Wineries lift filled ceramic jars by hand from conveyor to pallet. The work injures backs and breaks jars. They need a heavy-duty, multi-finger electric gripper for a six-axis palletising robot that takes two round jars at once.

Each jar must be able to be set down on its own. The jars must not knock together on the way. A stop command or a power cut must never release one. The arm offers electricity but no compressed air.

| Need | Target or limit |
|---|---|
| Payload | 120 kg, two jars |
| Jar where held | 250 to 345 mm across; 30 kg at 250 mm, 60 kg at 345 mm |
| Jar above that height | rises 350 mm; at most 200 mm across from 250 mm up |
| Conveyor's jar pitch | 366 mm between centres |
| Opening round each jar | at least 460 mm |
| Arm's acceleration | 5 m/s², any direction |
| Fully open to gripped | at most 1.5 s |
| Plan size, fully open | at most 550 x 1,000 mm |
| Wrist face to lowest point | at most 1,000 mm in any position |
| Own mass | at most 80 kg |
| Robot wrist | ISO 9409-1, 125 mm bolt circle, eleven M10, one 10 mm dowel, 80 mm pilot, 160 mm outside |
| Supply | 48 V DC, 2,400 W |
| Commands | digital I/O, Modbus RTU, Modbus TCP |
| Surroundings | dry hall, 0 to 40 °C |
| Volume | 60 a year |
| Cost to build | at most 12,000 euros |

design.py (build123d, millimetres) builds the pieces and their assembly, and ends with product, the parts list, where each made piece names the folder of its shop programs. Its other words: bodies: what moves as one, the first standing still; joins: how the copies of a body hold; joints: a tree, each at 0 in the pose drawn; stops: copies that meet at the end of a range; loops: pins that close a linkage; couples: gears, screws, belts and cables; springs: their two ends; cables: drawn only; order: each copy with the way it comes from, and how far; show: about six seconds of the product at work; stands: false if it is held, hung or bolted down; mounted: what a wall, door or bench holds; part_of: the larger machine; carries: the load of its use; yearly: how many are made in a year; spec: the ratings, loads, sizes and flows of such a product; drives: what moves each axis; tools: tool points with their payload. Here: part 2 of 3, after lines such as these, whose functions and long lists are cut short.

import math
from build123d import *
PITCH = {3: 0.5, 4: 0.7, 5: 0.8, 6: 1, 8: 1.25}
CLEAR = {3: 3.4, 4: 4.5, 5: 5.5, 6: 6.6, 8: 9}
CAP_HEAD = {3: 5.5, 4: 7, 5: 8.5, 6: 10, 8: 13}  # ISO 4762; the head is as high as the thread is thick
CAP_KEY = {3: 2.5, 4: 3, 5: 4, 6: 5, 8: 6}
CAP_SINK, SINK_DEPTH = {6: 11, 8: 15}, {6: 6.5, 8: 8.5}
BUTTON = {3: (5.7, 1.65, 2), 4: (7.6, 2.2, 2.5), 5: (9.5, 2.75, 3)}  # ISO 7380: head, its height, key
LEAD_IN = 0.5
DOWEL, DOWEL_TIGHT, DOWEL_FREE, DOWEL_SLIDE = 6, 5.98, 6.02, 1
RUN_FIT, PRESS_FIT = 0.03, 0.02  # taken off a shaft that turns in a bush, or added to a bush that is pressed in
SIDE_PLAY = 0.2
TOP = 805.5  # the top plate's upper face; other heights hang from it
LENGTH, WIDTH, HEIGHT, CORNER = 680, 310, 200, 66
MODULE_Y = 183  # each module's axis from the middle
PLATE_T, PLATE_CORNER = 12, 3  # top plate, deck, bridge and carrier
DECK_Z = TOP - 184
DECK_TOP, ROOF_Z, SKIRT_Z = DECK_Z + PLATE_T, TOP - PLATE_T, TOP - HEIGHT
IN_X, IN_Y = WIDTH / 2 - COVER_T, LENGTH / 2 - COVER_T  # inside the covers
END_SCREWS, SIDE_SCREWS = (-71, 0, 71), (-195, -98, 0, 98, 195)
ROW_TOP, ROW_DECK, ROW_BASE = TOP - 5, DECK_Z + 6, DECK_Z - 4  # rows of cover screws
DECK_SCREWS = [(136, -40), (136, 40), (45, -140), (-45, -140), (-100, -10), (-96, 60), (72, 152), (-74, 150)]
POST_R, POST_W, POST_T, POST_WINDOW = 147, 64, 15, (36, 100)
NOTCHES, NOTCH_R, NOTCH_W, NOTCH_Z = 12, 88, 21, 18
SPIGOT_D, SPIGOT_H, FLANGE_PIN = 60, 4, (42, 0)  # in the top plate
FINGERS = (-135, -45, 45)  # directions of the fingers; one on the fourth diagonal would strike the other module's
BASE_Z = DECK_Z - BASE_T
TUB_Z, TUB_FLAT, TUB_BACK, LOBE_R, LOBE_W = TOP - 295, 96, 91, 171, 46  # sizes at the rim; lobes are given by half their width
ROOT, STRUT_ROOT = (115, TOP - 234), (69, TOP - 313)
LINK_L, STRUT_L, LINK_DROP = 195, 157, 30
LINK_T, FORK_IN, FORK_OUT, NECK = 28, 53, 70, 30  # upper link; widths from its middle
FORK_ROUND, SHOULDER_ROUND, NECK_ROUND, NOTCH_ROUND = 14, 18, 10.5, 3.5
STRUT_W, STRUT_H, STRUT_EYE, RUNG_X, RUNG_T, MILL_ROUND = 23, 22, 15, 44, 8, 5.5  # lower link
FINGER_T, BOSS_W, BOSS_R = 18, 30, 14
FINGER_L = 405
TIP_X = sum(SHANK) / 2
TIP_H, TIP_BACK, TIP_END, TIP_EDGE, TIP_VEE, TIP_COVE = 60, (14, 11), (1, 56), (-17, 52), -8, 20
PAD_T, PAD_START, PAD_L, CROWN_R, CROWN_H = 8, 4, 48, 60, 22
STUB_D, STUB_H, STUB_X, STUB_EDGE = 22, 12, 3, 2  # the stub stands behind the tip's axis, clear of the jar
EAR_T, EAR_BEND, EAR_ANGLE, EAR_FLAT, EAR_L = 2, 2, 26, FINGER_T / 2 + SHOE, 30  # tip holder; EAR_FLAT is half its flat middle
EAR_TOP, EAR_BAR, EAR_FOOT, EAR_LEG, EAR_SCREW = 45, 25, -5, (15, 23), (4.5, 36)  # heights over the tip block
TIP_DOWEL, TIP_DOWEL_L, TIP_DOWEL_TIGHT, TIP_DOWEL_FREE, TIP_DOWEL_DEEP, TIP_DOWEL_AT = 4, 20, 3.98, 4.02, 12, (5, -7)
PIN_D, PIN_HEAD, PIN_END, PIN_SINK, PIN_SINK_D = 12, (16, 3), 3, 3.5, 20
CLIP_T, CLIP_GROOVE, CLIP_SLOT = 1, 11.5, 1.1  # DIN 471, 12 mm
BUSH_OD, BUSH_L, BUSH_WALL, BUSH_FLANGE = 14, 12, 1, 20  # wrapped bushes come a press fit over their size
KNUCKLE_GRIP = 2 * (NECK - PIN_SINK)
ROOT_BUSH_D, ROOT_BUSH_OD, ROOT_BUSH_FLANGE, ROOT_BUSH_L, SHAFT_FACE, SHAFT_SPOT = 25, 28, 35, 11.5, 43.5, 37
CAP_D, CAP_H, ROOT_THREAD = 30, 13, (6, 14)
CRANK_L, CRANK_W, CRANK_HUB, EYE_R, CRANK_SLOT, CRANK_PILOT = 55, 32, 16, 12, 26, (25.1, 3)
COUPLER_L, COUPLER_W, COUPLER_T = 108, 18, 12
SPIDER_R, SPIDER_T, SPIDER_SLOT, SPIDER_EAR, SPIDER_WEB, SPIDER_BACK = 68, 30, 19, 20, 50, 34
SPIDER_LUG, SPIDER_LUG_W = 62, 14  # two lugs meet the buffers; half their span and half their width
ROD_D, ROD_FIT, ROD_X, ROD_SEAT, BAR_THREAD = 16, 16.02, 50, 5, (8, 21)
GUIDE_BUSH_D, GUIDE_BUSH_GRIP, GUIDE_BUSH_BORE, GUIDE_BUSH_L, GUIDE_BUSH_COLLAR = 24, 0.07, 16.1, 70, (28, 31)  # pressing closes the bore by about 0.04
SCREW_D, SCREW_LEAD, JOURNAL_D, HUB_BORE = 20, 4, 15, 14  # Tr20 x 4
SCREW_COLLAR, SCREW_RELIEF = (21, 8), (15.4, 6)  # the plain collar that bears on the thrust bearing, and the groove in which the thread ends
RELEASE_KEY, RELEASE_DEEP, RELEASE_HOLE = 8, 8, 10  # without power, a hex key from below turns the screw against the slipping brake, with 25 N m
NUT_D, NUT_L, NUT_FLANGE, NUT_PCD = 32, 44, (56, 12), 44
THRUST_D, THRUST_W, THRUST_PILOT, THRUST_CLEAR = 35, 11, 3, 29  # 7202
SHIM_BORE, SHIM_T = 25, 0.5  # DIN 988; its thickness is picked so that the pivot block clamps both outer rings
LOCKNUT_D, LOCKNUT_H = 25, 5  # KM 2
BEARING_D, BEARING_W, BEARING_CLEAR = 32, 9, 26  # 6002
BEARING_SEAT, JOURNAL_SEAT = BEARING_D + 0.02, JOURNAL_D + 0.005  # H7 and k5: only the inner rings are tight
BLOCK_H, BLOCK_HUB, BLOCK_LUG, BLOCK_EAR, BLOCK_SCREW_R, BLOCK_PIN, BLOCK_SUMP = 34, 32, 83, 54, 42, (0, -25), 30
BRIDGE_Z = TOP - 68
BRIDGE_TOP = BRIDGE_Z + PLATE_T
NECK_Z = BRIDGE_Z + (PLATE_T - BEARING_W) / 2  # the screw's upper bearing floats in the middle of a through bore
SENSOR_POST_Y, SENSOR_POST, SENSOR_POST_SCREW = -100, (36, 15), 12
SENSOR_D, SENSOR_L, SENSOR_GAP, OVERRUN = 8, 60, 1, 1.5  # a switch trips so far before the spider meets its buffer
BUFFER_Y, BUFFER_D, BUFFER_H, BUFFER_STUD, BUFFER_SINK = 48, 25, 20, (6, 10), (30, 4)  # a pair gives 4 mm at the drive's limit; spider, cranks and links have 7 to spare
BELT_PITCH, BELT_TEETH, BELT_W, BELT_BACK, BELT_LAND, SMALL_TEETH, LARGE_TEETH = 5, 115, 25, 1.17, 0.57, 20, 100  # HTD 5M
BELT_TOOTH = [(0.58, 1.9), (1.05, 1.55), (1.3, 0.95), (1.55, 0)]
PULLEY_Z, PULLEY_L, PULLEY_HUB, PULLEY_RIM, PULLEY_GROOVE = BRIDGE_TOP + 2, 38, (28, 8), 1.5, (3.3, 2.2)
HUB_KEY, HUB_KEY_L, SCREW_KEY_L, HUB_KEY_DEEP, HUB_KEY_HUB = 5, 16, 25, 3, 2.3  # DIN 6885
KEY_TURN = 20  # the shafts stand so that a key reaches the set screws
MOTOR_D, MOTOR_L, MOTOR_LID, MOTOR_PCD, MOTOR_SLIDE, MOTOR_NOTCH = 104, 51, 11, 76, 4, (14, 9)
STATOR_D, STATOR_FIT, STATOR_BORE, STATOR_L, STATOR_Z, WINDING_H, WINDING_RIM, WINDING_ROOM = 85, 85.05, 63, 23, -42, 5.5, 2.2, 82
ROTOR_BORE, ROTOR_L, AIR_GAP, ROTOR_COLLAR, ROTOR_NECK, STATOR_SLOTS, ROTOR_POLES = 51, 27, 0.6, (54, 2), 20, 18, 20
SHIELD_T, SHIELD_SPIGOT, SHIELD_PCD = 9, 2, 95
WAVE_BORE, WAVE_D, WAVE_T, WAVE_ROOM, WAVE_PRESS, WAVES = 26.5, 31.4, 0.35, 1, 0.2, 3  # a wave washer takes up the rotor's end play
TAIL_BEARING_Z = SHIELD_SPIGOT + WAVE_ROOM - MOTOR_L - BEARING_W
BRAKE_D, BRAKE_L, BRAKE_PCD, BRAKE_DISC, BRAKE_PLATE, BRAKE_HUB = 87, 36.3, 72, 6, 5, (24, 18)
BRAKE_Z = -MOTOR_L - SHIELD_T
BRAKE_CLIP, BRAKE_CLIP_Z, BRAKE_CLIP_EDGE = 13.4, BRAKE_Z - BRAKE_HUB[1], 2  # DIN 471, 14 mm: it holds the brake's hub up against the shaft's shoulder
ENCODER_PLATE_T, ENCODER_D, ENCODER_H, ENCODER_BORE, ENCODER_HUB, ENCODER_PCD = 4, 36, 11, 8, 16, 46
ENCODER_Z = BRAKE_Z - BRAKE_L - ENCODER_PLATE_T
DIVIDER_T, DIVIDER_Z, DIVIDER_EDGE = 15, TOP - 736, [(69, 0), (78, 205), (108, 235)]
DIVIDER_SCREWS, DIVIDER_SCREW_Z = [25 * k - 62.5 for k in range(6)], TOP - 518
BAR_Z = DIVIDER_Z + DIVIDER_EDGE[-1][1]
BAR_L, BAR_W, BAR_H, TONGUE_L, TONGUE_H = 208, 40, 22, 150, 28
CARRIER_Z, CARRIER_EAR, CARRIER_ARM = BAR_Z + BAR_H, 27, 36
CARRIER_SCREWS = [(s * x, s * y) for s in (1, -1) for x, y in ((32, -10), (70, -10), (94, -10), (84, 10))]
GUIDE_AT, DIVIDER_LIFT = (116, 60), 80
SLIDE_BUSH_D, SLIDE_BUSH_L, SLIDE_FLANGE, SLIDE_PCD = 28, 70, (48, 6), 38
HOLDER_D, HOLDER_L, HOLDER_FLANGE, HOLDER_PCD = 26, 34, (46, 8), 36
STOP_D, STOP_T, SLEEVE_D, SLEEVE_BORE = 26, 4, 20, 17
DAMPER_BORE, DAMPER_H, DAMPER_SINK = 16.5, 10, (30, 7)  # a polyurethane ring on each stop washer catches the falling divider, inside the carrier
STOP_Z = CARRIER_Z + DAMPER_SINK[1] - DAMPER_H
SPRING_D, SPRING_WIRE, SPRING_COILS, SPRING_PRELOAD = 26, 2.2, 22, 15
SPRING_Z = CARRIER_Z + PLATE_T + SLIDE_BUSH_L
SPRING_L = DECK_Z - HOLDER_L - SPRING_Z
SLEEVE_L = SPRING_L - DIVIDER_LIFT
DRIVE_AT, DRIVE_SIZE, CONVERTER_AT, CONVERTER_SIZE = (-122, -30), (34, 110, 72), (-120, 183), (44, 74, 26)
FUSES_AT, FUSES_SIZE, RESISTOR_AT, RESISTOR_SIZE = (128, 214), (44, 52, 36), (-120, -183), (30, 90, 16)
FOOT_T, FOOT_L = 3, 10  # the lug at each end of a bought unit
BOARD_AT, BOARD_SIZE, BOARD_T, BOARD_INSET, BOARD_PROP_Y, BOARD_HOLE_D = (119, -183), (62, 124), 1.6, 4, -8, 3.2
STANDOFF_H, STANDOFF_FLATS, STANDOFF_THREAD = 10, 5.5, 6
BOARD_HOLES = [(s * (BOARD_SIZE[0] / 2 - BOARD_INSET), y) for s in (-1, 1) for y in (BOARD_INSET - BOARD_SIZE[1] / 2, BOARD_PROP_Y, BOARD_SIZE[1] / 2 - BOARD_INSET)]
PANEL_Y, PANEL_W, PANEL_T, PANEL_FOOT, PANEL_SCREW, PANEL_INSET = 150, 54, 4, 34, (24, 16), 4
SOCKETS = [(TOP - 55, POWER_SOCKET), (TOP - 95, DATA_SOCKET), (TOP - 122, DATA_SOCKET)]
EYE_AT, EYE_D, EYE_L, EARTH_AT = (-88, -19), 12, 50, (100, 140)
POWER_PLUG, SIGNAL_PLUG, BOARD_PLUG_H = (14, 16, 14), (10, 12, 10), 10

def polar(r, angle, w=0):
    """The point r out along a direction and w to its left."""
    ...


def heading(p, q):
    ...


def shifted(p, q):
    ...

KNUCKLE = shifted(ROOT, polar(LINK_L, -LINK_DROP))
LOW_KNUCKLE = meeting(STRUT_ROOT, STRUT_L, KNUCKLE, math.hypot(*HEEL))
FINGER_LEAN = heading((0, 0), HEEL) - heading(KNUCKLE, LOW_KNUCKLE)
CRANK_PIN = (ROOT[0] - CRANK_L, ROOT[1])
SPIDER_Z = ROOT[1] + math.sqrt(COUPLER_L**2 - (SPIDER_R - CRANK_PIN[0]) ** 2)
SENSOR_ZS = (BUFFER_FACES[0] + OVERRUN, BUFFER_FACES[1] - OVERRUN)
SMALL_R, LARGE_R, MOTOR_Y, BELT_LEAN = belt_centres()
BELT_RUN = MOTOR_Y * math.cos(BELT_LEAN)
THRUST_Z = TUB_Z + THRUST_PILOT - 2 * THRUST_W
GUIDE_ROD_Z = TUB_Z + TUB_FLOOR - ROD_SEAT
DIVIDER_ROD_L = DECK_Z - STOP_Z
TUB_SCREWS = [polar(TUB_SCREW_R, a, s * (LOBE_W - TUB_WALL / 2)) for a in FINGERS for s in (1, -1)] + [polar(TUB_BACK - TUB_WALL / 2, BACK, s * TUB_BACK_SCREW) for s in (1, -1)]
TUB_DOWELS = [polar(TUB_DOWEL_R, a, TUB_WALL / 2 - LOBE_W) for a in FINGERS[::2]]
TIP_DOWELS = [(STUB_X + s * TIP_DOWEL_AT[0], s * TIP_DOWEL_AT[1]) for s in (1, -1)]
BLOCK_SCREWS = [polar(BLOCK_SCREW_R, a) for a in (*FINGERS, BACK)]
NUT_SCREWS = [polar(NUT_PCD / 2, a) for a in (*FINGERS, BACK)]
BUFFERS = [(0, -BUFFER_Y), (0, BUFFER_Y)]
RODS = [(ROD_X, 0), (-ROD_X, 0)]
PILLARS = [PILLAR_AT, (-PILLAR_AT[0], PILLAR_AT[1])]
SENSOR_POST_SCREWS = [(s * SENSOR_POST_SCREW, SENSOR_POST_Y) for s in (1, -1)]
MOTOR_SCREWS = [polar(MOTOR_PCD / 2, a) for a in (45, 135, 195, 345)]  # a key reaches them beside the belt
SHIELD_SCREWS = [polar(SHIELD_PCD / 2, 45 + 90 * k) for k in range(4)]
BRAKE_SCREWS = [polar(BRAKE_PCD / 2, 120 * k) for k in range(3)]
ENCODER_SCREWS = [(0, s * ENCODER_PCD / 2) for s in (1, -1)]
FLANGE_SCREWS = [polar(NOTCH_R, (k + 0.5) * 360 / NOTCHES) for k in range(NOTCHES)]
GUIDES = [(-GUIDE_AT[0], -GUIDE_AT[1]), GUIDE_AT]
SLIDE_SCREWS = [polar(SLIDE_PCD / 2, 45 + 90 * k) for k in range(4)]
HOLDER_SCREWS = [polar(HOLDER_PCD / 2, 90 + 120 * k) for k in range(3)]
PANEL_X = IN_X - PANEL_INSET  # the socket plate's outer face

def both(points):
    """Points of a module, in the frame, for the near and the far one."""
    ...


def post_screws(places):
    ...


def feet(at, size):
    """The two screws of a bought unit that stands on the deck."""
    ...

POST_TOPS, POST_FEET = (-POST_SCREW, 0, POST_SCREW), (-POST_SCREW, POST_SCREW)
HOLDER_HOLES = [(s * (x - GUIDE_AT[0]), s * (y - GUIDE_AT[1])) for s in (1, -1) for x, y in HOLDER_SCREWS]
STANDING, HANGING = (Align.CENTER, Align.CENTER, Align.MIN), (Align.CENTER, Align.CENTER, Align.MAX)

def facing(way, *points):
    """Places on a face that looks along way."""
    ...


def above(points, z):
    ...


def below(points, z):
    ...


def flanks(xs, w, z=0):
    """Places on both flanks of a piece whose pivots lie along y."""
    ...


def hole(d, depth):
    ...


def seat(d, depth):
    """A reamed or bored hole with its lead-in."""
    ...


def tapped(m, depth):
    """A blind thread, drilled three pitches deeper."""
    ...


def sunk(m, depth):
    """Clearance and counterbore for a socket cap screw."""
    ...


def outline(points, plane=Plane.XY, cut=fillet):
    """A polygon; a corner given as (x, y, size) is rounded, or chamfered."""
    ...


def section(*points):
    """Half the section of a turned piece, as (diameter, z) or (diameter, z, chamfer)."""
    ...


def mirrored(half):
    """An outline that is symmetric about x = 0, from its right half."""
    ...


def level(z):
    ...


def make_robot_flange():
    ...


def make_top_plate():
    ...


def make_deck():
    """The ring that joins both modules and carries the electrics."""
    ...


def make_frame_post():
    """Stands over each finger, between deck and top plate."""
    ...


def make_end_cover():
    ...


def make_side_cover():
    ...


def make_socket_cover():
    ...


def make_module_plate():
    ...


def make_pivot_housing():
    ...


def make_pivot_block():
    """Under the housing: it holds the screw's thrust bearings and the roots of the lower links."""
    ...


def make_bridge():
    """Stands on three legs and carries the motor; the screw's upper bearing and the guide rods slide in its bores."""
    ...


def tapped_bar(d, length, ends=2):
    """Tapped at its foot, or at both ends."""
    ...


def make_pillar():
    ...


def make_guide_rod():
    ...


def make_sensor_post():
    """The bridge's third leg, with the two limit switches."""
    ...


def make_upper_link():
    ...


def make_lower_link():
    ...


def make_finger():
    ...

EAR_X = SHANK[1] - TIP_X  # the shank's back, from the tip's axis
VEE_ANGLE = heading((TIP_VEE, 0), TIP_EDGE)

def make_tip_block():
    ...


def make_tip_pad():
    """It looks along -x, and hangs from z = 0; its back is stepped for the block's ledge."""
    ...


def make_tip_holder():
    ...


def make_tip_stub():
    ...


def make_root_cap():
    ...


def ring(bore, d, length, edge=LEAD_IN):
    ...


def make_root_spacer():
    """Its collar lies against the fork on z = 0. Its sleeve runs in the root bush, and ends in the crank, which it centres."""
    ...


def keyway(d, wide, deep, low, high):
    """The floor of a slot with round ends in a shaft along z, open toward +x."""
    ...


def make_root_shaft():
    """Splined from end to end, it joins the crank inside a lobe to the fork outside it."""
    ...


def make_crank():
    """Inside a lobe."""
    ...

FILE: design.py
def make_coupler():
    """From a crank up to the spider."""
    with BuildPart() as coupler:
        with BuildSketch(Plane.XZ) as side:
            Rectangle(COUPLER_L, COUPLER_W, align=(Align.MIN, Align.CENTER))
            with Locations((0, 0), (COUPLER_L, 0)):
                Circle(EYE_R)
            fillet([v for v in side.vertices() if abs(abs(v.Y) - COUPLER_W / 2) < 0.01], NECK_ROUND)
        extrude(amount=COUPLER_T / 2, both=True)
        with flanks([0, COUPLER_L], COUPLER_T / 2):
            seat(BUSH_OD, COUPLER_T / 2)
    return coupler.part


def headed_pin(grip):
    """The head bears on z = 0; a circlip's groove lies one grip further down, in the end that stays soft."""
    d, groove = PIN_D - RUN_FIT, -grip - SIDE_PLAY / 2
    with BuildPart() as pin:
        revolve(section((0, PIN_HEAD[1]), (*PIN_HEAD, LEAD_IN), (PIN_HEAD[0], 0), (d, 0), (d, groove), (CLIP_GROOVE, groove), (CLIP_GROOVE, groove - CLIP_SLOT), (d, groove - CLIP_SLOT),
                        (d, -grip - PIN_END, LEAD_IN), (0, -grip - PIN_END)), Axis.Z)
    return pin.part


def make_knuckle_pin():
    return headed_pin(KNUCKLE_GRIP)


def make_coupler_pin():
    return headed_pin(CRANK_W)


# ---------------------------------------------------------------- drive
def make_spider():
    reach, w, ear = SPIDER_R + EYE_R, CRANK_W / 2, ROD_X + SPIDER_EAR
    tips = lambda a: [polar(reach, a, -w), polar(reach, a, w)]
    root = lambda y: (y + w * math.sqrt(2), -y, MILL_ROUND)  # where the flank of an arm meets an ear
    web = (SPIDER_WEB - w * math.sqrt(2), -SPIDER_WEB, MILL_ROUND)
    front = [(SPIDER_LUG_W, -SPIDER_LUG, 5), (SPIDER_LUG_W, -SPIDER_WEB, MILL_ROUND), web, *tips(FINGERS[1]), root(SPIDER_EAR), (ear, -SPIDER_EAR, 13), (ear, SPIDER_EAR, 13)]
    back = [(root(SPIDER_EAR)[0], SPIDER_EAR, MILL_ROUND), *tips(FINGERS[2]), (SPIDER_LUG_W, SPIDER_LUG_W + w * math.sqrt(2), MILL_ROUND), (SPIDER_LUG_W, SPIDER_LUG, 5), (-SPIDER_LUG_W, SPIDER_LUG, 5),
            (-SPIDER_LUG_W, SPIDER_EAR + SPIDER_BACK - SPIDER_LUG_W, 10), (-SPIDER_BACK, SPIDER_EAR, 10)]
    with BuildPart() as spider:
        with BuildSketch():
            add(outline([*front, *back, *[(-x, *rest) for x, *rest in front[::-1]]]))
            with Locations(*[Location(polar(SPIDER_R, a), a) for a in FINGERS]):
                RectangleRounded(2 * SPIDER_SLOT, COUPLER_T + 2 * SIDE_PLAY, MILL_ROUND, mode=Mode.SUBTRACT)
        extrude(amount=SPIDER_T / 2, both=True)
        with below([(0, 0)], -SPIDER_T / 2):
            seat(NUT_D, SPIDER_T)
        with below(RODS, -SPIDER_T / 2):
            seat(GUIDE_BUSH_D, SPIDER_T)
        with below(NUT_SCREWS, -SPIDER_T / 2):
            tapped(5, 15)
        for a in FINGERS:
            with facing((*polar(0, a, 1), 0), (*polar(SPIDER_R, a, CRANK_W / 2), 0)):
                seat(PIN_D, CRANK_W)
    return spider.part


def make_guide_bush():
    """Long and greased: two of them carry the moment of the unpaired finger. The collar seats on z = 0."""
    d, (collar, drop) = GUIDE_BUSH_D + GUIDE_BUSH_GRIP, GUIDE_BUSH_COLLAR
    with BuildPart() as bush:
        revolve(section((GUIDE_BUSH_BORE, -drop, LEAD_IN), (collar, -drop, LEAD_IN), (collar, 0), (d, 0), (d, GUIDE_BUSH_L - drop, LEAD_IN), (GUIDE_BUSH_BORE, GUIDE_BUSH_L - drop, LEAD_IN)), Axis.Z)
    return bush.part


def make_motor_housing():
    lip, stack = BEARING_W - MOTOR_LID, STATOR_Z + STATOR_L
    with BuildPart() as housing:
        revolve(section((BEARING_CLEAR, 0), (MOTOR_D, 0, LEAD_IN), (MOTOR_D, -MOTOR_L, LEAD_IN), (STATOR_FIT, -MOTOR_L, LEAD_IN), (STATOR_FIT, stack), (WINDING_ROOM, stack),
                        (WINDING_ROOM, -MOTOR_LID), (BEARING_SEAT, -MOTOR_LID, LEAD_IN), (BEARING_SEAT, lip), (BEARING_CLEAR, lip)), Axis.Z)
        with above(MOTOR_SCREWS, 0):
            hole(5, MOTOR_LID)
        with below(SHIELD_SCREWS, -MOTOR_L):
            tapped(4, 13)
        with Locations((-MOTOR_D / 2, 0, -MOTOR_L)):  # way out for the phase leads
            Box(MOTOR_D / 2, MOTOR_NOTCH[0], MOTOR_NOTCH[1], align=STANDING, mode=Mode.SUBTRACT)
    return housing.part


def make_motor_shield():
    """Steel, since the brake's disc rubs on its underside."""
    top = SHIELD_T + SHIELD_SPIGOT
    with BuildPart() as shield:
        revolve(section((BEARING_CLEAR, 0), (MOTOR_D, 0, LEAD_IN), (MOTOR_D, SHIELD_T), (STATOR_D, SHIELD_T), (STATOR_D, top, LEAD_IN), (BEARING_D, top, LEAD_IN),
                        (BEARING_D, top - BEARING_W), (BEARING_CLEAR, top - BEARING_W)), Axis.Z)
        with below(SHIELD_SCREWS, 0):
            hole(CLEAR[4], top)
        with below(BRAKE_SCREWS, 0):
            hole(4, top)
    return shield.part


ROTOR_Z = STATOR_Z - (ROTOR_L - STATOR_L) / 2
PULLEY_KEY_Z, BRAKE_KEY_Z = PULLEY_Z + 1, BRAKE_Z - BRAKE_HUB[1] + 1
ROTOR_KEYWAYS = [(z, z + HUB_KEY_L) for z in (PULLEY_KEY_Z - BRIDGE_Z, BRAKE_KEY_Z)]
ROTOR_STEPS = [(HUB_BORE - 0.01, PULLEY_Z + PULLEY_L - BRIDGE_Z), (JOURNAL_SEAT, PULLEY_Z - BRIDGE_Z), (ROTOR_NECK, -MOTOR_LID), (ROTOR_BORE - 0.05, ROTOR_Z + ROTOR_L), (ROTOR_COLLAR[0], ROTOR_Z)]  # where each begins
ROTOR_TAILS = [(ROTOR_COLLAR[0], ROTOR_Z - ROTOR_COLLAR[1]), (ROTOR_NECK, TAIL_BEARING_Z + BEARING_W), (JOURNAL_SEAT, BRAKE_Z), (HUB_BORE - 0.01, BRAKE_CLIP_Z - CLIP_SLOT - BRAKE_CLIP_EDGE), (ENCODER_BORE - RUN_FIT, ENCODER_Z - ENCODER_H)]  # where each ends


def shoulder(small, large, z, inward):
    """A shaft's step with its lead-in; a low step is all lead-in."""
    return [(small, z), (large, z, 0.3)] if large - small > 3 * LEAD_IN else [(small, z), (large, z + inward * LEAD_IN)]


def make_rotor_shaft():
    upper = [p for (before, _), (d, z) in zip([(0, 0), *ROTOR_STEPS], ROTOR_STEPS) for p in shoulder(before, d, z, -1)]
    lower = [p for (d, z), (after, _) in zip(ROTOR_TAILS, [*ROTOR_TAILS[1:], (0, 0)]) for p in shoulder(after, d, z, 1)[::-1]]
    with BuildPart() as shaft:
        revolve(section(*upper, *lower), Axis.Z)
        revolve(section((BRAKE_CLIP, BRAKE_CLIP_Z), (JOURNAL_D, BRAKE_CLIP_Z), (JOURNAL_D, BRAKE_CLIP_Z - CLIP_SLOT), (BRAKE_CLIP, BRAKE_CLIP_Z - CLIP_SLOT)), Axis.Z, mode=Mode.SUBTRACT)
        for ends in ROTOR_KEYWAYS:
            extrude(keyway(HUB_BORE, HUB_KEY, HUB_KEY_DEEP, *ends), HUB_KEY, mode=Mode.SUBTRACT)
    return shaft.part


def make_encoder_plate():
    with BuildPart() as plate:
        Cylinder(BRAKE_D / 2, ENCODER_PLATE_T, align=STANDING)
        for d, places in ((ENCODER_HUB + 2, [(0, 0)]), (CLEAR[4], BRAKE_SCREWS), (3, ENCODER_SCREWS)):
            with above(places, ENCODER_PLATE_T):
                hole(d, ENCODER_PLATE_T)
    return plate.part


# ---------------------------------------------------------------- divider
def make_divider():
    with BuildPart() as plate:
        extrude(outline(mirrored([(*DIVIDER_EDGE[0], 2), *DIVIDER_EDGE[1:]]), Plane.XZ), DIVIDER_T / 2, both=True)
        with facing((0, -1, 0), *[(x, -DIVIDER_T / 2, DIVIDER_SCREW_Z - DIVIDER_Z) for x in DIVIDER_SCREWS]):
            sunk(6, DIVIDER_T)
    return plate.part


def make_divider_bar():
    with BuildPart() as bar:
        Box(BAR_L, BAR_W, BAR_H, align=STANDING)
        with Locations((0, DIVIDER_T / 2, 0)):  # tongue behind the divider
            Box(TONGUE_L, (BAR_W - DIVIDER_T) / 2, TONGUE_H, align=(Align.CENTER, Align.MIN, Align.MAX))
        with above(CARRIER_SCREWS, BAR_H):
            tapped(8, 15)
        with facing((0, 1, 0), *[(x, BAR_W / 2, DIVIDER_SCREW_Z - BAR_Z) for x in DIVIDER_SCREWS]):
            hole(6, (BAR_W - DIVIDER_T) / 2)
    return bar.part


def make_carrier():
    elbow = (GUIDE_AT[0] - GUIDE_AT[1], 0)
    with BuildPart() as carrier:
        with BuildSketch():
            RectangleRounded(BAR_L, BAR_W, 2)
            with Locations(*GUIDES):
                Circle(CARRIER_EAR)
            with Locations(*[Rot(0, 0, turn) * Location(elbow, 45) for turn in (0, 180)]):
                Rectangle(math.dist(elbow, GUIDE_AT), CARRIER_ARM, align=(Align.MIN, Align.CENTER))
        extrude(amount=PLATE_T)
        for d, places in ((CLEAR[8], CARRIER_SCREWS), (ROD_D + 1, GUIDES), (4, [shifted(g, p) for g in GUIDES for p in SLIDE_SCREWS])):
            with above(places, PLATE_T):
                hole(d, PLATE_T)
        with below(GUIDES, 0):
            hole(*DAMPER_SINK)
    return carrier.part


def make_divider_rod():
    return tapped_bar(ROD_D, DIVIDER_ROD_L)


def make_rod_holder():
    with BuildPart() as holder:
        revolve(section((ROD_FIT, 0), (HOLDER_FLANGE[0], 0, LEAD_IN), (HOLDER_FLANGE[0], -HOLDER_FLANGE[1], LEAD_IN), (HOLDER_D, -HOLDER_FLANGE[1]), (HOLDER_D, -HOLDER_L, LEAD_IN), (ROD_FIT, -HOLDER_L, LEAD_IN)), Axis.Z)
        with above(HOLDER_SCREWS, 0):
            hole(CLEAR[5], HOLDER_FLANGE[1])
    return holder.part


def make_stop_washer():
    return ring(CLEAR[8], STOP_D, STOP_T)


def make_stop_sleeve():
    """Inside the spring: it guides the coils and ends the divider's stroke."""
    return ring(SLEEVE_BORE, SLEEVE_D, SLEEVE_L, 0.3)


def make_divider_spring():
    with BuildPart() as spring:
        Cylinder(SPRING_D / 2, SPRING_L, align=STANDING)
        Cylinder(SPRING_D / 2 - SPRING_WIRE, SPRING_L, align=STANDING, mode=Mode.SUBTRACT)
    return spring.part


def make_control_board():
    with BuildPart() as board:
        with BuildSketch():
            Rectangle(*BOARD_SIZE)
            with Locations(*BOARD_HOLES):
                Circle(BOARD_HOLE_D / 2, mode=Mode.SUBTRACT)
        extrude(amount=BOARD_T)
    return board.part


# ---------------------------------------------------------------- bought parts
def socket_in(key, top, deep):
    with BuildSketch(level(top)) as socket:
        RegularPolygon(key / 2, 6, major_radius=False)
    extrude(socket.sketch, -deep, mode=Mode.SUBTRACT)


def cap_screw(m, length):
    with BuildPart() as screw:
        revolve(section((0, -length), (m, -length, 0.1 * m), (m, 0), (CAP_HEAD[m], 0), (CAP_HEAD[m], m, 0.08 * m), (0, m)), Axis.Z)
        socket_in(CAP_KEY[m], m, 0.55 * m)
    return screw.part


def button_screw(m, length):
    head, high, key = BUTTON[m]
    with BuildPart() as screw:
        revolve(section((0, -length), (m, -length, 0.1 * m), (m, 0), (head, 0), (head, 0.15 * high), (0.85 * head, 0.6 * high), (0.55 * head, high), (0, high)), Axis.Z)
        socket_in(key, high, 0.6 * high)
    return screw.part


def set_screw(m, length):
    with BuildPart() as screw:
        revolve(section((0, -length), (m, -length, 0.15 * m), (m, 0), (0, 0)), Axis.Z)
        socket_in(m / 2, 0, m / 2)
    return screw.part


def dowel(length, d=DOWEL):
    with BuildPart() as pin:
        revolve(section((0, 0), (d, 0, d / 10), (d, length, d / 10), (0, length)), Axis.Z)
    return pin.part


def flanged_bush(bore, d, flange, length):
    """The flange lies on z = 0, the body goes down."""
    wall = (d - bore) / 2
    with BuildPart() as bush:
        revolve(section((bore, wall - length), (d + PRESS_FIT, wall - length, 0.3), (d + PRESS_FIT, 0), (flange, 0), (flange, wall), (bore, wall, LEAD_IN)), Axis.Z)
    return bush.part


def circlip(groove=CLIP_GROOVE, lug=3.3, wide=1.8):
    inner, gap = groove / 2, 3.3
    with BuildPart() as clip:
        with BuildSketch():
            with Locations((0, 0.2 * wide)):
                Circle(inner + 0.8 * wide)
            Rectangle(3 * gap, inner + lug, align=(Align.CENTER, Align.MAX))
            Circle(inner + lug, mode=Mode.INTERSECT)
            Circle(inner, mode=Mode.SUBTRACT)
            Rectangle(gap, inner + 2 * lug, align=(Align.CENTER, Align.MAX), mode=Mode.SUBTRACT)
            with Locations((-gap, -inner - 0.8), (gap, -inner - 0.8)):
                Circle(0.85, mode=Mode.SUBTRACT)
        extrude(amount=CLIP_T)
    return clip.part


def parallel_key(length):
    with BuildPart() as key:
        with BuildSketch():
            SlotOverall(length, HUB_KEY)
        extrude(amount=HUB_KEY)
        chamfer(key.faces().sort_by(Axis.Z)[0].edges() + key.faces().sort_by(Axis.Z)[-1].edges(), 0.3)
    return key.part


def inner_ring(d, wide):
    return ring(JOURNAL_D, JOURNAL_D + 0.32 * (d - JOURNAL_D), wide, 0.3)


def outer_ring(d, wide):
    """With its balls and seals."""
    bore, lip = JOURNAL_D + 0.32 * (d - JOURNAL_D) + 0.1, d - 0.32 * (d - JOURNAL_D)
    with BuildPart() as outer:
        revolve(section((bore, 0.3), (lip, 0.3), (lip, 0), (d, 0, 0.3), (d, wide, 0.3), (lip, wide), (lip, wide - 0.3), (bore, wide - 0.3)), Axis.Z)
    return outer.part


def make_wave_washer():
    """A little higher than its room, into the shield that it presses on."""
    rise, steps = WAVE_ROOM + WAVE_PRESS - WAVE_T, 8
    with BuildPart() as washer:
        for wave in range(WAVES):
            for k in range(steps + 1):
                with BuildSketch(Plane.XZ.rotated((0, 0, (wave + k / steps) * 360 / WAVES))):
                    with Locations((WAVE_BORE / 2, rise * math.sin(math.pi * k / steps) ** 2)):
                        Rectangle((WAVE_D - WAVE_BORE) / 2, WAVE_T, align=Align.MIN)
            loft(ruled=True)
    return washer.part


def make_locknut():
    with BuildPart() as nut:
        add(ring(JOURNAL_D, LOCKNUT_D, LOCKNUT_H))
        with PolarLocations(LOCKNUT_D / 2, 4):
            Box(4, 4, LOCKNUT_H, align=STANDING, mode=Mode.SUBTRACT)
    return nut.part


SCREW_FOOT = THRUST_Z - LOCKNUT_H - 2


def make_lead_screw():
    """Whirled, with its collar and ends machined to order; z as in the frame."""
    (collar, collar_l), (relief, relief_l) = SCREW_COLLAR, SCREW_RELIEF
    top, thrust = PULLEY_Z + PULLEY_L, TUB_Z + THRUST_PILOT
    groove, threaded = thrust + collar_l, thrust + collar_l + relief_l
    with BuildPart() as screw:
        revolve(section((0, SCREW_FOOT), (JOURNAL_D, SCREW_FOOT, 1), (JOURNAL_D, thrust), (collar, thrust, LEAD_IN), (collar, groove, LEAD_IN), (relief, groove), (relief, threaded), (SCREW_D, threaded, 2),
                        (SCREW_D, NECK_Z, LEAD_IN), (JOURNAL_SEAT, NECK_Z), (JOURNAL_SEAT, PULLEY_Z, 0.3), (HUB_BORE - 0.01, PULLEY_Z), (HUB_BORE - 0.01, top, LEAD_IN), (0, top)), Axis.Z)
        extrude(keyway(HUB_BORE, HUB_KEY, HUB_KEY_DEEP, PULLEY_KEY_Z, PULLEY_KEY_Z + SCREW_KEY_L), HUB_KEY, mode=Mode.SUBTRACT)
        socket_in(RELEASE_KEY, SCREW_FOOT + RELEASE_DEEP, RELEASE_DEEP)
    return screw.part


def make_lead_nut():
    d, thick = NUT_FLANGE
    with BuildPart() as nut:
        revolve(section((SCREW_D + 0.1, -thick), (d, -thick, LEAD_IN), (d, 0), (NUT_D - RUN_FIT, 0), (NUT_D - RUN_FIT, NUT_L - thick, LEAD_IN), (SCREW_D + 0.1, NUT_L - thick)), Axis.Z)
        with above(NUT_SCREWS, 0):
            hole(CLEAR[5], thick)
    return nut.part


def make_divider_bush():
    with BuildPart() as bush:
        revolve(section((ROD_D + 0.04, 0), (SLIDE_FLANGE[0], 0), SLIDE_FLANGE, (SLIDE_BUSH_D, SLIDE_FLANGE[1]), (SLIDE_BUSH_D, SLIDE_BUSH_L, LEAD_IN), (ROD_D + 0.04, SLIDE_BUSH_L)), Axis.Z)
        with above(SLIDE_SCREWS, SLIDE_FLANGE[1]):
            hole(CLEAR[4], SLIDE_FLANGE[1])
    return bush.part


def make_buffer():
    m, stud = BUFFER_STUD
    with BuildPart() as buffer:
        revolve(section((0, -stud), (m, -stud, 0.1 * m), (m, 0), (BUFFER_D, 0), (BUFFER_D, BUFFER_H, 1), (0, BUFFER_H)), Axis.Z)
    return buffer.part


def barrel_sensor(d, length, nut_at):
    """It looks along +z from z = 0; its lock nut stands nut_at behind its face, in one piece with it."""
    with BuildPart() as sensor:
        revolve(section((0, -length), (d, -length, LEAD_IN), (d, 0, LEAD_IN), (0, 0)), Axis.Z)
        with BuildSketch(level(-nut_at)):
            RegularPolygon((d + 5) / 2, 6, major_radius=False)
        extrude(amount=-4)
    return sensor.part


def pulley(teeth, phase, flanged=False):
    """The hub stands on z = 0, keyway and set screw toward +x."""
    radius = teeth * BELT_PITCH / (2 * math.pi) - BELT_LAND
    with BuildPart() as wheel:
        Cylinder(PULLEY_HUB[0] / 2, PULLEY_HUB[1], align=STANDING)
        with BuildSketch(level(PULLEY_HUB[1])):
            Circle(radius)
            with PolarLocations(radius, teeth, phase):
                SlotOverall(2 * PULLEY_GROOVE[1], PULLEY_GROOVE[0], mode=Mode.SUBTRACT)
        extrude(amount=PULLEY_L - PULLEY_HUB[1])
        if flanged:
            with Locations((0, 0, PULLEY_HUB[1]), (0, 0, PULLEY_L - PULLEY_RIM)):
                Cylinder(radius + 2.5, PULLEY_RIM, align=STANDING)
        Cylinder(HUB_BORE / 2, PULLEY_L, align=STANDING, mode=Mode.SUBTRACT)
        Box(HUB_BORE / 2 + HUB_KEY_HUB, HUB_KEY, PULLEY_L, align=(Align.MIN, Align.CENTER, Align.MIN), mode=Mode.SUBTRACT)
        with facing((1, 0, 0), (PULLEY_HUB[0] / 2, 0, PULLEY_HUB[1] / 2 + 0.5)):
            hole(4, PULLEY_HUB[0] / 2)
    return wheel.part


BELT_SIDE = math.degrees(BELT_LEAN)  # the belt leaves both pulleys this far above +x
SMALL_WRAP = SMALL_R * (math.pi - 2 * BELT_LEAN)
SMALL_PHASE = BELT_SIDE - math.degrees(BELT_RUN / SMALL_R)
LARGE_PHASE = 180 - BELT_SIDE - math.degrees((2 * BELT_RUN + SMALL_WRAP) / LARGE_R)


def belt_point(s, h):
    """s along the belt, anticlockwise from where it leaves the large pulley, and h outside its pitch line."""
    s %= BELT_PITCH * BELT_TEETH
    if s < BELT_RUN:
        return polar(LARGE_R + h, BELT_SIDE, s)
    if s < BELT_RUN + SMALL_WRAP:
        return shifted((0, MOTOR_Y), polar(SMALL_R + h, SMALL_PHASE + math.degrees(s / SMALL_R)))
    if s < 2 * BELT_RUN + SMALL_WRAP:
        return shifted((0, MOTOR_Y), polar(SMALL_R + h, 180 - BELT_SIDE, s - BELT_RUN - SMALL_WRAP))
    return polar(LARGE_R + h, LARGE_PHASE + math.degrees(s / LARGE_R))


def make_belt():
    tooth = [(-u, deep) for u, deep in BELT_TOOTH[::-1]] + BELT_TOOTH
    a, b, c, d = (belt_point(s, BELT_BACK) for s in (0, BELT_RUN, BELT_RUN + SMALL_WRAP, 2 * BELT_RUN + SMALL_WRAP))
    with BuildPart() as belt:
        with BuildSketch():
            with BuildLine():
                Line(a, b)
                ThreePointArc(b, (0, MOTOR_Y + SMALL_R + BELT_BACK), c)
                Line(c, d)
                ThreePointArc(d, (0, -LARGE_R - BELT_BACK), a)
            make_face()
            Polygon(*[belt_point(k * BELT_PITCH + u, -BELT_LAND - deep) for k in range(BELT_TEETH) for u, deep in tooth], align=None, mode=Mode.SUBTRACT)
        extrude(amount=BELT_W / 2, both=True)
    return belt.part


def make_stator():
    with BuildPart() as stack:
        Cylinder(STATOR_D / 2, STATOR_L, align=STANDING)
        Cylinder(STATOR_BORE / 2, STATOR_L, align=STANDING, mode=Mode.SUBTRACT)
        with PolarLocations(STATOR_BORE / 2, STATOR_SLOTS):
            Box(2.4, 1.2, STATOR_L, align=STANDING, mode=Mode.SUBTRACT)
    return stack.part


def make_windings():
    with BuildPart() as windings:
        with Locations((0, 0, -WINDING_H), (0, 0, STATOR_L)):
            add(ring(STATOR_BORE + 2.6, STATOR_D - 2 * WINDING_RIM, WINDING_H, 1.5))
    return windings.part


def make_rotor():
    with BuildPart() as rotor:
        Cylinder(STATOR_BORE / 2 - AIR_GAP, ROTOR_L, align=STANDING)
        Cylinder(ROTOR_BORE / 2, ROTOR_L, align=STANDING, mode=Mode.SUBTRACT)
        with PolarLocations(STATOR_BORE / 2 - AIR_GAP, ROTOR_POLES):
            Box(6, 0.5, ROTOR_L, align=STANDING, mode=Mode.SUBTRACT)
    return rotor.part


def make_brake_body():
    """Coil body and armature plate, hanging from the face that the disc rubs on."""
    with BuildPart() as body:
        revolve(section((BRAKE_HUB[0] + 1, -BRAKE_DISC), (BRAKE_D - 1, -BRAKE_DISC), (BRAKE_D - 1, -BRAKE_DISC - BRAKE_PLATE), (BRAKE_D, -BRAKE_DISC - BRAKE_PLATE), (BRAKE_D, -BRAKE_L, 1), (BRAKE_HUB[0] + 1, -BRAKE_L)), Axis.Z)
        with above(BRAKE_SCREWS, 0):
            Cylinder(4, BRAKE_DISC, align=HANGING)
            hole(4.3, BRAKE_L)
    return body.part

def make_brake_disc():
    with BuildPart() as disc:
        revolve(section((HUB_BORE, -0.1), (BRAKE_PCD - 10, -0.1), (BRAKE_PCD - 10, 0.1 - BRAKE_DISC), (BRAKE_HUB[0], 0.1 - BRAKE_DISC), (BRAKE_HUB[0], -BRAKE_HUB[1]), (HUB_BORE, -BRAKE_HUB[1])), Axis.Z)
        Box(HUB_BORE / 2 + HUB_KEY_HUB, HUB_KEY, BRAKE_HUB[1], align=(Align.MIN, Align.CENTER, Align.MAX), mode=Mode.SUBTRACT)
    return disc.part


def make_encoder_case():
    with BuildPart() as case:
        Cylinder(ENCODER_D / 2, ENCODER_H, align=HANGING)
        with BuildSketch():
            SlotCenterToCenter(ENCODER_PCD, 8, 90)
        extrude(amount=-FOOT_T)
        hole(ENCODER_HUB + 0.4, ENCODER_H)
        with above(ENCODER_SCREWS, 0):
            hole(CLEAR[3], FOOT_T)
    return case.part


def unit_on_feet(size, fins=0):
    """A boxed unit with a lug at each end."""
    with BuildPart() as unit:
        Box(*size, align=STANDING)
        chamfer(unit.edges().group_by(Axis.Z)[-1], 1.5)
        Box(size[0], size[1] + 2 * FOOT_L, FOOT_T, align=STANDING)
        with above(feet((0, 0), size), FOOT_T):
            hole(CLEAR[4], FOOT_T)
        for k in range(fins):
            with Locations((-size[0] / 2, 0, (k + 1.5) * size[2] / (fins + 2))):
                Box(10, size[1], 4, mode=Mode.SUBTRACT)
    return unit.part


def plug(high, wide, deep):
    """A keyed plug as it stands out of its socket, with its latch."""
    with BuildPart() as body:
        Box(high, wide, deep, align=STANDING)
        chamfer(body.edges().group_by(Axis.Z)[-1], 1)
        with Locations((high / 2, 0, 0)):
            Box(3, wide / 3, 0.6 * deep, align=STANDING)
    return body.part


SOCKET_TAIL, SOCKET_FRONT, SOCKET_NUT = 16, 6, 4


def panel_socket(thread, flange, _):
    """Its flange seats on z = 0; the plug comes from +z."""
    with BuildPart() as socket:
        revolve(section((0, -SOCKET_TAIL), (thread, -SOCKET_TAIL, LEAD_IN), (thread, 0), (flange, 0), (flange, SOCKET_FRONT, LEAD_IN), (0.75 * thread, SOCKET_FRONT), (0.75 * thread, -5), (0.55 * thread, -5),
                        (0.55 * thread, SOCKET_FRONT - 1), (0, SOCKET_FRONT - 1)), Axis.Z)
        with above([polar(0.16 * thread, 45 + 90 * k) for k in range(4)], SOCKET_FRONT):
            hole(0.1 * thread, 8)
        with Locations((0, 0.275 * thread, -5)):  # keyway
            Box(1, 1, SOCKET_FRONT + 5, align=STANDING, mode=Mode.SUBTRACT)
    return socket.part


def socket_nut(thread, _, flats):
    with BuildPart() as nut:
        with BuildSketch():
            RegularPolygon(flats / 2, 6, major_radius=False)
            Circle(thread / 2, mode=Mode.SUBTRACT)
        extrude(amount=-SOCKET_NUT)
    return nut.part


def make_standoff():
    undercut = 1.5 * PITCH[3]
    with BuildPart() as standoff:
        Cylinder(0.59 * STANDOFF_FLATS, STANDOFF_H, align=STANDING)
        chamfer(standoff.edges().filter_by(GeomType.CIRCLE), 0.08 * STANDOFF_FLATS)
        with BuildSketch():
            RegularPolygon(STANDOFF_FLATS / 2, 6, major_radius=False, rotation=30)
        extrude(amount=STANDOFF_H, mode=Mode.INTERSECT)
        with above([(0, 0)], STANDOFF_H):
            hole(3, STANDOFF_THREAD)
        Cylinder(1.5 - 0.65 * PITCH[3], undercut, align=HANGING)
        with Locations((0, 0, -undercut)):
            Cylinder(1.5, STANDOFF_THREAD - undercut, align=HANGING)
        chamfer(standoff.edges().group_by(Axis.Z)[0], 0.6 * PITCH[3])
    return standoff.part


def make_earth_lug():
    with BuildPart() as lug:
        with BuildSketch():
            Circle(5)
            Rectangle(5, 16, align=(Align.CENTER, Align.MAX))
            Circle(2.65, mode=Mode.SUBTRACT)
        extrude(amount=1)
        with Locations((0, -16, 0)):
            Box(6, 8, 6, align=(Align.CENTER, Align.MIN, Align.MIN))
    return lug.part


# ---------------------------------------------------------------- places
FLIP, RIGHT, LEFT = Rot(180, 0, 0), Rot(90, 0, 0), Rot(-90, 0, 0)  # a part's z turned down, or to either side of a finger
HALVES = [Rot(0, 0, 0), Rot(0, 0, 180)]
MODULES = [half * Pos(0, -MODULE_Y) for half in HALVES]
PLANES = [module * Rot(0, 0, a) for module in MODULES for a in FINGERS]
MOTORS = [module * Pos(0, MOTOR_Y, BRIDGE_Z) for module in MODULES]
SPIDERS = [module * Pos(0, 0, SPIDER_Z) for module in MODULES]


def pivots(at, drop=0):
    """One point of all six linkages, with x so many degrees below level."""
    return [plane * Pos(at[0], 0, at[1]) * Rot(0, drop, 0) for plane in PLANES]


def each(frames, *places):
    return [frame * place for frame in frames for place in places]


def on(points, z, turn=Rot(0, 0, 0)):
    return [Pos(x, y, z) * turn for x, y in points]


def sides(w):
    return Pos(0, w, 0) * LEFT, Pos(0, -w, 0) * RIGHT


LINKS, KNUCKLES, STRUTS = pivots(ROOT, LINK_DROP), pivots(KNUCKLE, FINGER_LEAN), pivots(STRUT_ROOT, -heading(STRUT_ROOT, LOW_KNUCKLE))
HEELS, CRANK_PINS, SPIDER_PINS = pivots(LOW_KNUCKLE), pivots(CRANK_PIN), pivots((SPIDER_R, SPIDER_Z))
COUPLERS = pivots(CRANK_PIN, -heading(CRANK_PIN, (SPIDER_R, SPIDER_Z)))
TIPS = each(KNUCKLES, Pos(TIP_X, 0, -FINGER_L))
KNUCKLE_PINS = [place for three in zip(KNUCKLES, HEELS, STRUTS) for place in three]
COUPLER_PINS = [place for two in zip(CRANK_PINS, SPIDER_PINS) for place in two]
PAD_PLACES = [Pos(TIP_VEE, 0) * Rot(0, 0, s * (VEE_ANGLE - 90)) * Pos(0, s * (PAD_START + PAD_L / 2)) for s in (1, -1)]
STUB_PLACE = Pos(STUB_X, 0, -TIP_H) * FLIP
SIDE_COVER = Plane((-IN_X, 0, SKIRT_Z), x_dir=(0, -1, 0), z_dir=(-1, 0, 0)).location
SOCKET_PLACES = [Pos(PANEL_X, PANEL_Y, z) * Rot(0, 90, 0) for z, _ in SOCKETS]
SPINDLES, ROTORS = each(MODULES, Rot(0, 0, KEY_TURN)), each(MOTORS, Rot(0, 0, KEY_TURN))
PULLEYS = [place for spindle, rotor in zip(SPINDLES, ROTORS) for place in (spindle * Pos(0, 0, PULLEY_Z), rotor * Pos(0, 0, PULLEY_Z - BRIDGE_Z))]
KEY_SEAT = HUB_BORE / 2 - HUB_KEY_DEEP
HUB_KEYS = each(ROTORS, *[Pos(KEY_SEAT, 0, sum(ends) / 2) * Rot(0, 90, 0) for ends in ROTOR_KEYWAYS])
SET_SCREW_L, SET_SCREW_Z = 5, PULLEY_HUB[1] / 2 + 0.5
SENSOR_FACE = -SPIDER_LUG - SENSOR_GAP
BOARD_POSTS = [shifted(BOARD_AT, p) for p in BOARD_HOLES]
EYE_Z = DECK_Z - 4
DRIVES = each(HALVES, Pos(*DRIVE_AT, DECK_TOP))
MOTOR_LEAD_Y, MOTOR_LEAD_Z = MOTOR_Y - MODULE_Y - DRIVE_AT[1], BRIDGE_Z - MOTOR_L + MOTOR_NOTCH[1] / 2 - DECK_TOP  # from the drive's foot
POWER_PORTS = {"motor": Pos(DRIVE_SIZE[0] / 2, MOTOR_LEAD_Y, MOTOR_LEAD_Z) * Rot(0, 90, 0), "supply": Pos(0, -28, DRIVE_SIZE[2])}
SIGNAL_PORTS = {**{name: Pos(DRIVE_SIZE[0] / 2, y, z) * Rot(0, 90, 0) for name, y, z in (("brake", MOTOR_LEAD_Y, 25), ("encoder", MOTOR_LEAD_Y, 10), ("open", -48, 40), ("closed", -48, 56))},
                "control": Pos(0, 30, DRIVE_SIZE[2]), "resistor": Pos(0, -46, DRIVE_SIZE[2])}

if __name__ == "__main__":
    m3x6, m3x8, m4x8, m4x10, m4x16, m4x45 = cap_screw(3, 6), button_screw(3, 8), button_screw(4, 8), cap_screw(4, 10), cap_screw(4, 16), cap_screw(4, 45)
    m5x12, m5x16, m5x20, m5x25 = cap_screw(5, 12), cap_screw(5, 16), button_screw(5, 20), cap_screw(5, 25)
    m6x16, m6x20 = cap_screw(6, 16), cap_screw(6, 20)
    m8x20, m8x25, m8x30, m8x45, m8x80 = cap_screw(8, 20), cap_screw(8, 25), cap_screw(8, 30), cap_screw(8, 45), cap_screw(8, 80)
    copies = lambda piece, places: [place * piece for place in places]
    assembly = Compound(children=[
        Pos(0, 0, TOP) * make_robot_flange(),  # Robot flange-1
        *copies(m8x30, on(FLANGE_SCREWS, TOP + NOTCH_Z)),  # Flange screw
        Pos(*FLANGE_PIN, TOP - 10) * dowel(20),  # Flange dowel-1
        Pos(0, 0, ROOF_Z) * make_top_plate(),  # Top plate-1
        Pos(0, 0, DECK_Z) * make_deck(),  # Deck-1
        *copies(make_frame_post(), each(PLANES, Pos(POST_R, 0, DECK_TOP))),  # Frame post
        *copies(m6x20, on(post_screws(POST_TOPS), TOP - SINK_DEPTH[6])),  # Top screw
        *copies(m6x20, on(post_screws(POST_FEET), DECK_Z + SINK_DEPTH[6], FLIP)),  # Post screw
        *copies(m6x20, on(both(DECK_SCREWS), DECK_TOP - SINK_DEPTH[6])),  # Deck screw
        *copies(make_end_cover(), each(HALVES, Pos(0, 0, SKIRT_Z))),  # End cover
        SIDE_COVER * make_side_cover(),  # Side cover-1
        HALVES[1] * SIDE_COVER * make_socket_cover(),  # Socket cover-1
        *copies(m3x8, each(HALVES, *[Pos(x, -LENGTH / 2, z) * RIGHT for x in END_SCREWS for z in (ROW_TOP, ROW_DECK, ROW_BASE)])),  # End cover screw
        *copies(m3x8, each(HALVES, *[Pos(-WIDTH / 2, y, z) * Rot(0, -90, 0) for y in SIDE_SCREWS for z in (ROW_TOP, ROW_DECK)])),  # Side cover screw
        *copies(make_module_plate(), each(MODULES, Pos(0, 0, BASE_Z))),  # Module plate
        *copies(make_pivot_housing(), each(MODULES, Pos(0, 0, TUB_Z))),  # Pivot housing
        *copies(m6x20, each(MODULES, *on(TUB_SCREWS, DECK_Z - SINK_DEPTH[6]))),  # Housing screw
        *copies(dowel(36), each(MODULES, *on(TUB_DOWELS, BASE_Z - 11))),  # Housing dowel
        *copies(make_pivot_block(), each(MODULES, Pos(0, 0, TUB_Z))),  # Pivot block
        *copies(m8x45, each(MODULES, *on(BLOCK_SCREWS, TUB_Z - BLOCK_H + SINK_DEPTH[8], FLIP))),  # Block screw
        *copies(dowel(20), each(MODULES, Pos(*BLOCK_PIN, TUB_Z - 11))),  # Block dowel
        *copies(make_guide_rod(), each(MODULES, *on(RODS, GUIDE_ROD_Z))),  # Guide rod
        *copies(m8x20, each(MODULES, *on(RODS, TUB_Z + SINK_DEPTH[8], FLIP))),  # Guide rod screw
        *copies(make_pillar(), each(MODULES, *on(PILLARS, DECK_Z))),  # Pillar
        *copies(m8x25, each(MODULES, *on(PILLARS, BASE_Z + SINK_DEPTH[8], FLIP), *on(PILLARS, BRIDGE_TOP))),  # Pillar screw
        *copies(make_sensor_post(), each(MODULES, Pos(0, SENSOR_POST_Y, DECK_Z))),  # Sensor post
        *copies(m6x20, each(MODULES, *on(SENSOR_POST_SCREWS, BASE_Z + SINK_DEPTH[6], FLIP), *on(SENSOR_POST_SCREWS, BRIDGE_TOP))),  # Sensor post screw
        *copies(make_bridge(), each(MODULES, Pos(0, 0, BRIDGE_Z))),  # Bridge
        *copies(make_buffer(), each(MODULES, *on(BUFFERS, DECK_Z), *on(BUFFERS, BRIDGE_Z + BUFFER_SINK[1], FLIP))),  # Buffer
        *copies(barrel_sensor(SENSOR_D, SENSOR_L, SENSOR_FACE - SENSOR_POST_Y + SENSOR_POST[1] / 2), each(MODULES, *[Pos(0, SENSOR_FACE, z) * LEFT for z in SENSOR_ZS])),  # Limit switch
        *copies(make_motor_housing(), MOTORS),  # Motor housing
        *copies(m5x20, each(MOTORS, *on(MOTOR_SCREWS, PLATE_T))),  # Motor screw
        *copies(make_stator(), each(MOTORS, Pos(0, 0, STATOR_Z))),  # Motor stator
        *copies(make_windings(), each(MOTORS, Pos(0, 0, STATOR_Z))),  # Motor windings
        *copies(make_rotor(), each(MOTORS, Pos(0, 0, ROTOR_Z))),  # Motor rotor
        *copies(make_rotor_shaft(), ROTORS),  # Rotor shaft
        *copies(make_motor_shield(), each(MOTORS, Pos(0, 0, BRAKE_Z))),  # Motor shield
        *copies(m4x16, each(MOTORS, *on(SHIELD_SCREWS, BRAKE_Z, FLIP))),  # Shield screw
        *copies(inner_ring(BEARING_D, BEARING_W), bearings := each(MOTORS, Pos(0, 0, -MOTOR_LID), Pos(0, 0, TAIL_BEARING_Z), Pos(0, -MOTOR_Y, NECK_Z - BRIDGE_Z))),  # Bearing inner ring
        *copies(outer_ring(BEARING_D, BEARING_W), bearings),  # Bearing outer ring
        *copies(make_wave_washer(), each(MOTORS, Pos(0, 0, TAIL_BEARING_Z - WAVE_ROOM - WAVE_PRESS))),  # Wave washer
        *copies(make_brake_body(), each(MOTORS, Pos(0, 0, BRAKE_Z))),  # Brake body
        *copies(make_brake_disc(), each(ROTORS, Pos(0, 0, BRAKE_Z))),  # Brake disc
        *copies(circlip(BRAKE_CLIP, 3.5, 2.1), each(ROTORS, Pos(0, 0, BRAKE_CLIP_Z) * FLIP)),  # Brake circlip
        *copies(m4x45, each(MOTORS, *on(BRAKE_SCREWS, ENCODER_Z, FLIP))),  # Brake screw
        *copies(make_encoder_plate(), each(MOTORS, Pos(0, 0, ENCODER_Z))),  # Encoder plate
        *copies(make_encoder_case(), each(MOTORS, Pos(0, 0, ENCODER_Z))),  # Encoder case
        *copies(ring(ENCODER_BORE, ENCODER_HUB, ENCODER_H), each(MOTORS, Pos(0, 0, ENCODER_Z - ENCODER_H))),  # Encoder hub
        *copies(m3x6, each(MOTORS, *on(ENCODER_SCREWS, ENCODER_Z - FOOT_T, FLIP))),  # Encoder screw
        *copies(pulley(LARGE_TEETH, LARGE_PHASE - KEY_TURN), PULLEYS[::2]),  # Screw pulley
        *copies(pulley(SMALL_TEETH, SMALL_PHASE - KEY_TURN, flanged=True), PULLEYS[1::2]),  # Motor pulley
        *copies(make_belt(), each(MODULES, Pos(0, 0, PULLEY_Z + (PULLEY_L + PULLEY_HUB[1]) / 2))),  # Belt
        *copies(parallel_key(HUB_KEY_L), HUB_KEYS),  # Hub key
        *copies(parallel_key(SCREW_KEY_L), each(SPINDLES, Pos(KEY_SEAT, 0, PULLEY_KEY_Z + SCREW_KEY_L / 2) * Rot(0, 90, 0))),  # Screw key
        *copies(set_screw(4, SET_SCREW_L), each(PULLEYS, Pos(KEY_SEAT + HUB_KEY + SET_SCREW_L, 0, SET_SCREW_Z) * Rot(0, 90, 0))),  # Pulley set screw
        *copies(make_lead_screw(), SPINDLES),  # Lead screw
        *copies(inner_ring(THRUST_D, THRUST_W), thrusts := each(MODULES, Pos(0, 0, THRUST_Z + THRUST_W), Pos(0, 0, THRUST_Z))),  # Thrust inner ring
        *copies(outer_ring(THRUST_D, THRUST_W), thrusts),  # Thrust outer ring
        *copies(ring(SHIM_BORE, THRUST_D - 0.1, SHIM_T, 0.05), each(MODULES, Pos(0, 0, TUB_Z + THRUST_PILOT))),  # Thrust shim
        *copies(make_locknut(), each(MODULES, Pos(0, 0, THRUST_Z - LOCKNUT_H))),  # Locknut
        *copies(make_spider(), SPIDERS),  # Spider
        *copies(make_lead_nut(), each(SPIDERS, Pos(0, 0, -SPIDER_T / 2))),  # Lead nut
        *copies(m5x25, each(SPIDERS, *on(NUT_SCREWS, -SPIDER_T / 2 - NUT_FLANGE[1], FLIP))),  # Nut screw
        *copies(make_guide_bush(), each(SPIDERS, *on(RODS, -SPIDER_T / 2))),  # Guide bush
        *copies(make_coupler(), COUPLERS),  # Coupler
        *copies(ring(PIN_D, BUSH_OD + PRESS_FIT, COUPLER_T, 0.3), each(COUPLER_PINS, sides(-COUPLER_T / 2)[0])),  # Coupler bush
        *copies(make_coupler_pin(), each(COUPLER_PINS, sides(CRANK_W / 2)[0])),  # Coupler pin
        *copies(circlip(), each(COUPLER_PINS, sides(CRANK_W / 2 + SIDE_PLAY / 2)[1])),  # Coupler circlip
        *copies(make_crank(), pivots(ROOT)),  # Crank
        *copies(make_root_shaft(), each(LINKS, LEFT)),  # Root shaft
        *copies(flanged_bush(ROOT_BUSH_D, ROOT_BUSH_OD, ROOT_BUSH_FLANGE, ROOT_BUSH_L), each(LINKS, *sides(SHAFT_FACE))),  # Root bush
        *copies(make_root_spacer(), each(LINKS, *sides(FORK_IN))),  # Root spacer
        *copies(make_root_cap(), each(LINKS, *sides(FORK_OUT))),  # Root cap
        *copies(m6x16, each(LINKS, *sides(FORK_OUT + CAP_H - SINK_DEPTH[6]))),  # Root screw
        *copies(make_upper_link(), LINKS),  # Upper link
        *copies(make_lower_link(), STRUTS),  # Lower link
        *copies(make_finger(), KNUCKLES),  # Finger
        *copies(flanged_bush(PIN_D, BUSH_OD, BUSH_FLANGE, BUSH_L), each(KNUCKLE_PINS, *sides(BOSS_W / 2))),  # Knuckle bush
        *copies(make_knuckle_pin(), each(KNUCKLE_PINS, sides(KNUCKLE_GRIP / 2)[0])),  # Knuckle pin
        *copies(circlip(), each(KNUCKLE_PINS, sides(KNUCKLE_GRIP / 2 + SIDE_PLAY / 2)[1])),  # Knuckle circlip
        *copies(make_tip_block(), TIPS),  # Tip block
        *copies(dowel(TIP_DOWEL_L, TIP_DOWEL), each(TIPS, *on(TIP_DOWELS, -TIP_DOWEL_L / 2))),  # Tip dowel
        *copies(make_tip_pad(), each(TIPS, *PAD_PLACES)),  # Tip pad
        *copies(make_tip_holder(), TIPS),  # Tip holder
        *copies(m4x8, each(TIPS, *[Pos(EAR_X + EAR_T, s * EAR_SCREW[0], EAR_SCREW[1]) * Rot(0, 90, 0) for s in (1, -1)])),  # Holder screw
        *copies(make_tip_stub(), each(TIPS, STUB_PLACE)),  # Tip stub
        *copies(m8x80, each(TIPS, STUB_PLACE * Pos(0, 0, STUB_H - SINK_DEPTH[8]))),  # Tip screw
        Pos(0, 0, DIVIDER_Z) * make_divider(),  # Divider-1
        Pos(0, 0, BAR_Z) * make_divider_bar(),  # Divider bar-1
        *copies(m6x20, [Pos(x, SINK_DEPTH[6] - DIVIDER_T / 2, DIVIDER_SCREW_Z) * RIGHT for x in DIVIDER_SCREWS]),  # Divider screw
        Pos(0, 0, CARRIER_Z) * make_carrier(),  # Carrier-1
        *copies(m8x25, on(CARRIER_SCREWS, CARRIER_Z + PLATE_T)),  # Carrier screw
        *copies(make_divider_bush(), on(GUIDES, CARRIER_Z + PLATE_T)),  # Divider bush
        *copies(m4x16, each(on(GUIDES, CARRIER_Z + PLATE_T), *on(SLIDE_SCREWS, SLIDE_FLANGE[1]))),  # Divider bush screw
        *copies(make_divider_rod(), on(GUIDES, STOP_Z)),  # Divider rod
        *copies(make_rod_holder(), each(HALVES, Pos(*GUIDES[0], DECK_Z))),  # Rod holder
        *copies(m5x16, on(HOLDER_HOLES, DECK_Z - HOLDER_FLANGE[1], FLIP)),  # Rod holder screw
        *copies(m8x20, [*on(GUIDES, DECK_TOP - SINK_DEPTH[8]), *on(GUIDES, STOP_Z - STOP_T, FLIP)]),  # Divider rod screw
        *copies(make_stop_washer(), on(GUIDES, STOP_Z - STOP_T)),  # Stop washer
        *copies(ring(DAMPER_BORE, STOP_D, DAMPER_H), on(GUIDES, STOP_Z)),  # Damping ring
        *copies(make_stop_sleeve(), on(GUIDES, SPRING_Z)),  # Stop sleeve
        *copies(make_divider_spring(), on(GUIDES, SPRING_Z)),  # Divider spring
        Pos(*EYE_AT, EYE_Z) * FLIP * barrel_sensor(EYE_D, EYE_L, DECK_TOP - EYE_Z),  # Divider sensor-1
        *copies(unit_on_feet(DRIVE_SIZE, 7), DRIVES),  # Servo drive
        *copies(plug(*POWER_PLUG), each(DRIVES, *POWER_PORTS.values())),  # Power plug
        *copies(plug(*SIGNAL_PLUG), each(DRIVES, *SIGNAL_PORTS.values())),  # Signal plug
        Pos(*CONVERTER_AT, DECK_TOP) * unit_on_feet(CONVERTER_SIZE, 2),  # Converter-1
        Pos(*FUSES_AT, DECK_TOP) * unit_on_feet(FUSES_SIZE),  # Fuse block-1
        Pos(*RESISTOR_AT, DECK_TOP) * unit_on_feet(RESISTOR_SIZE),  # Braking resistor-1
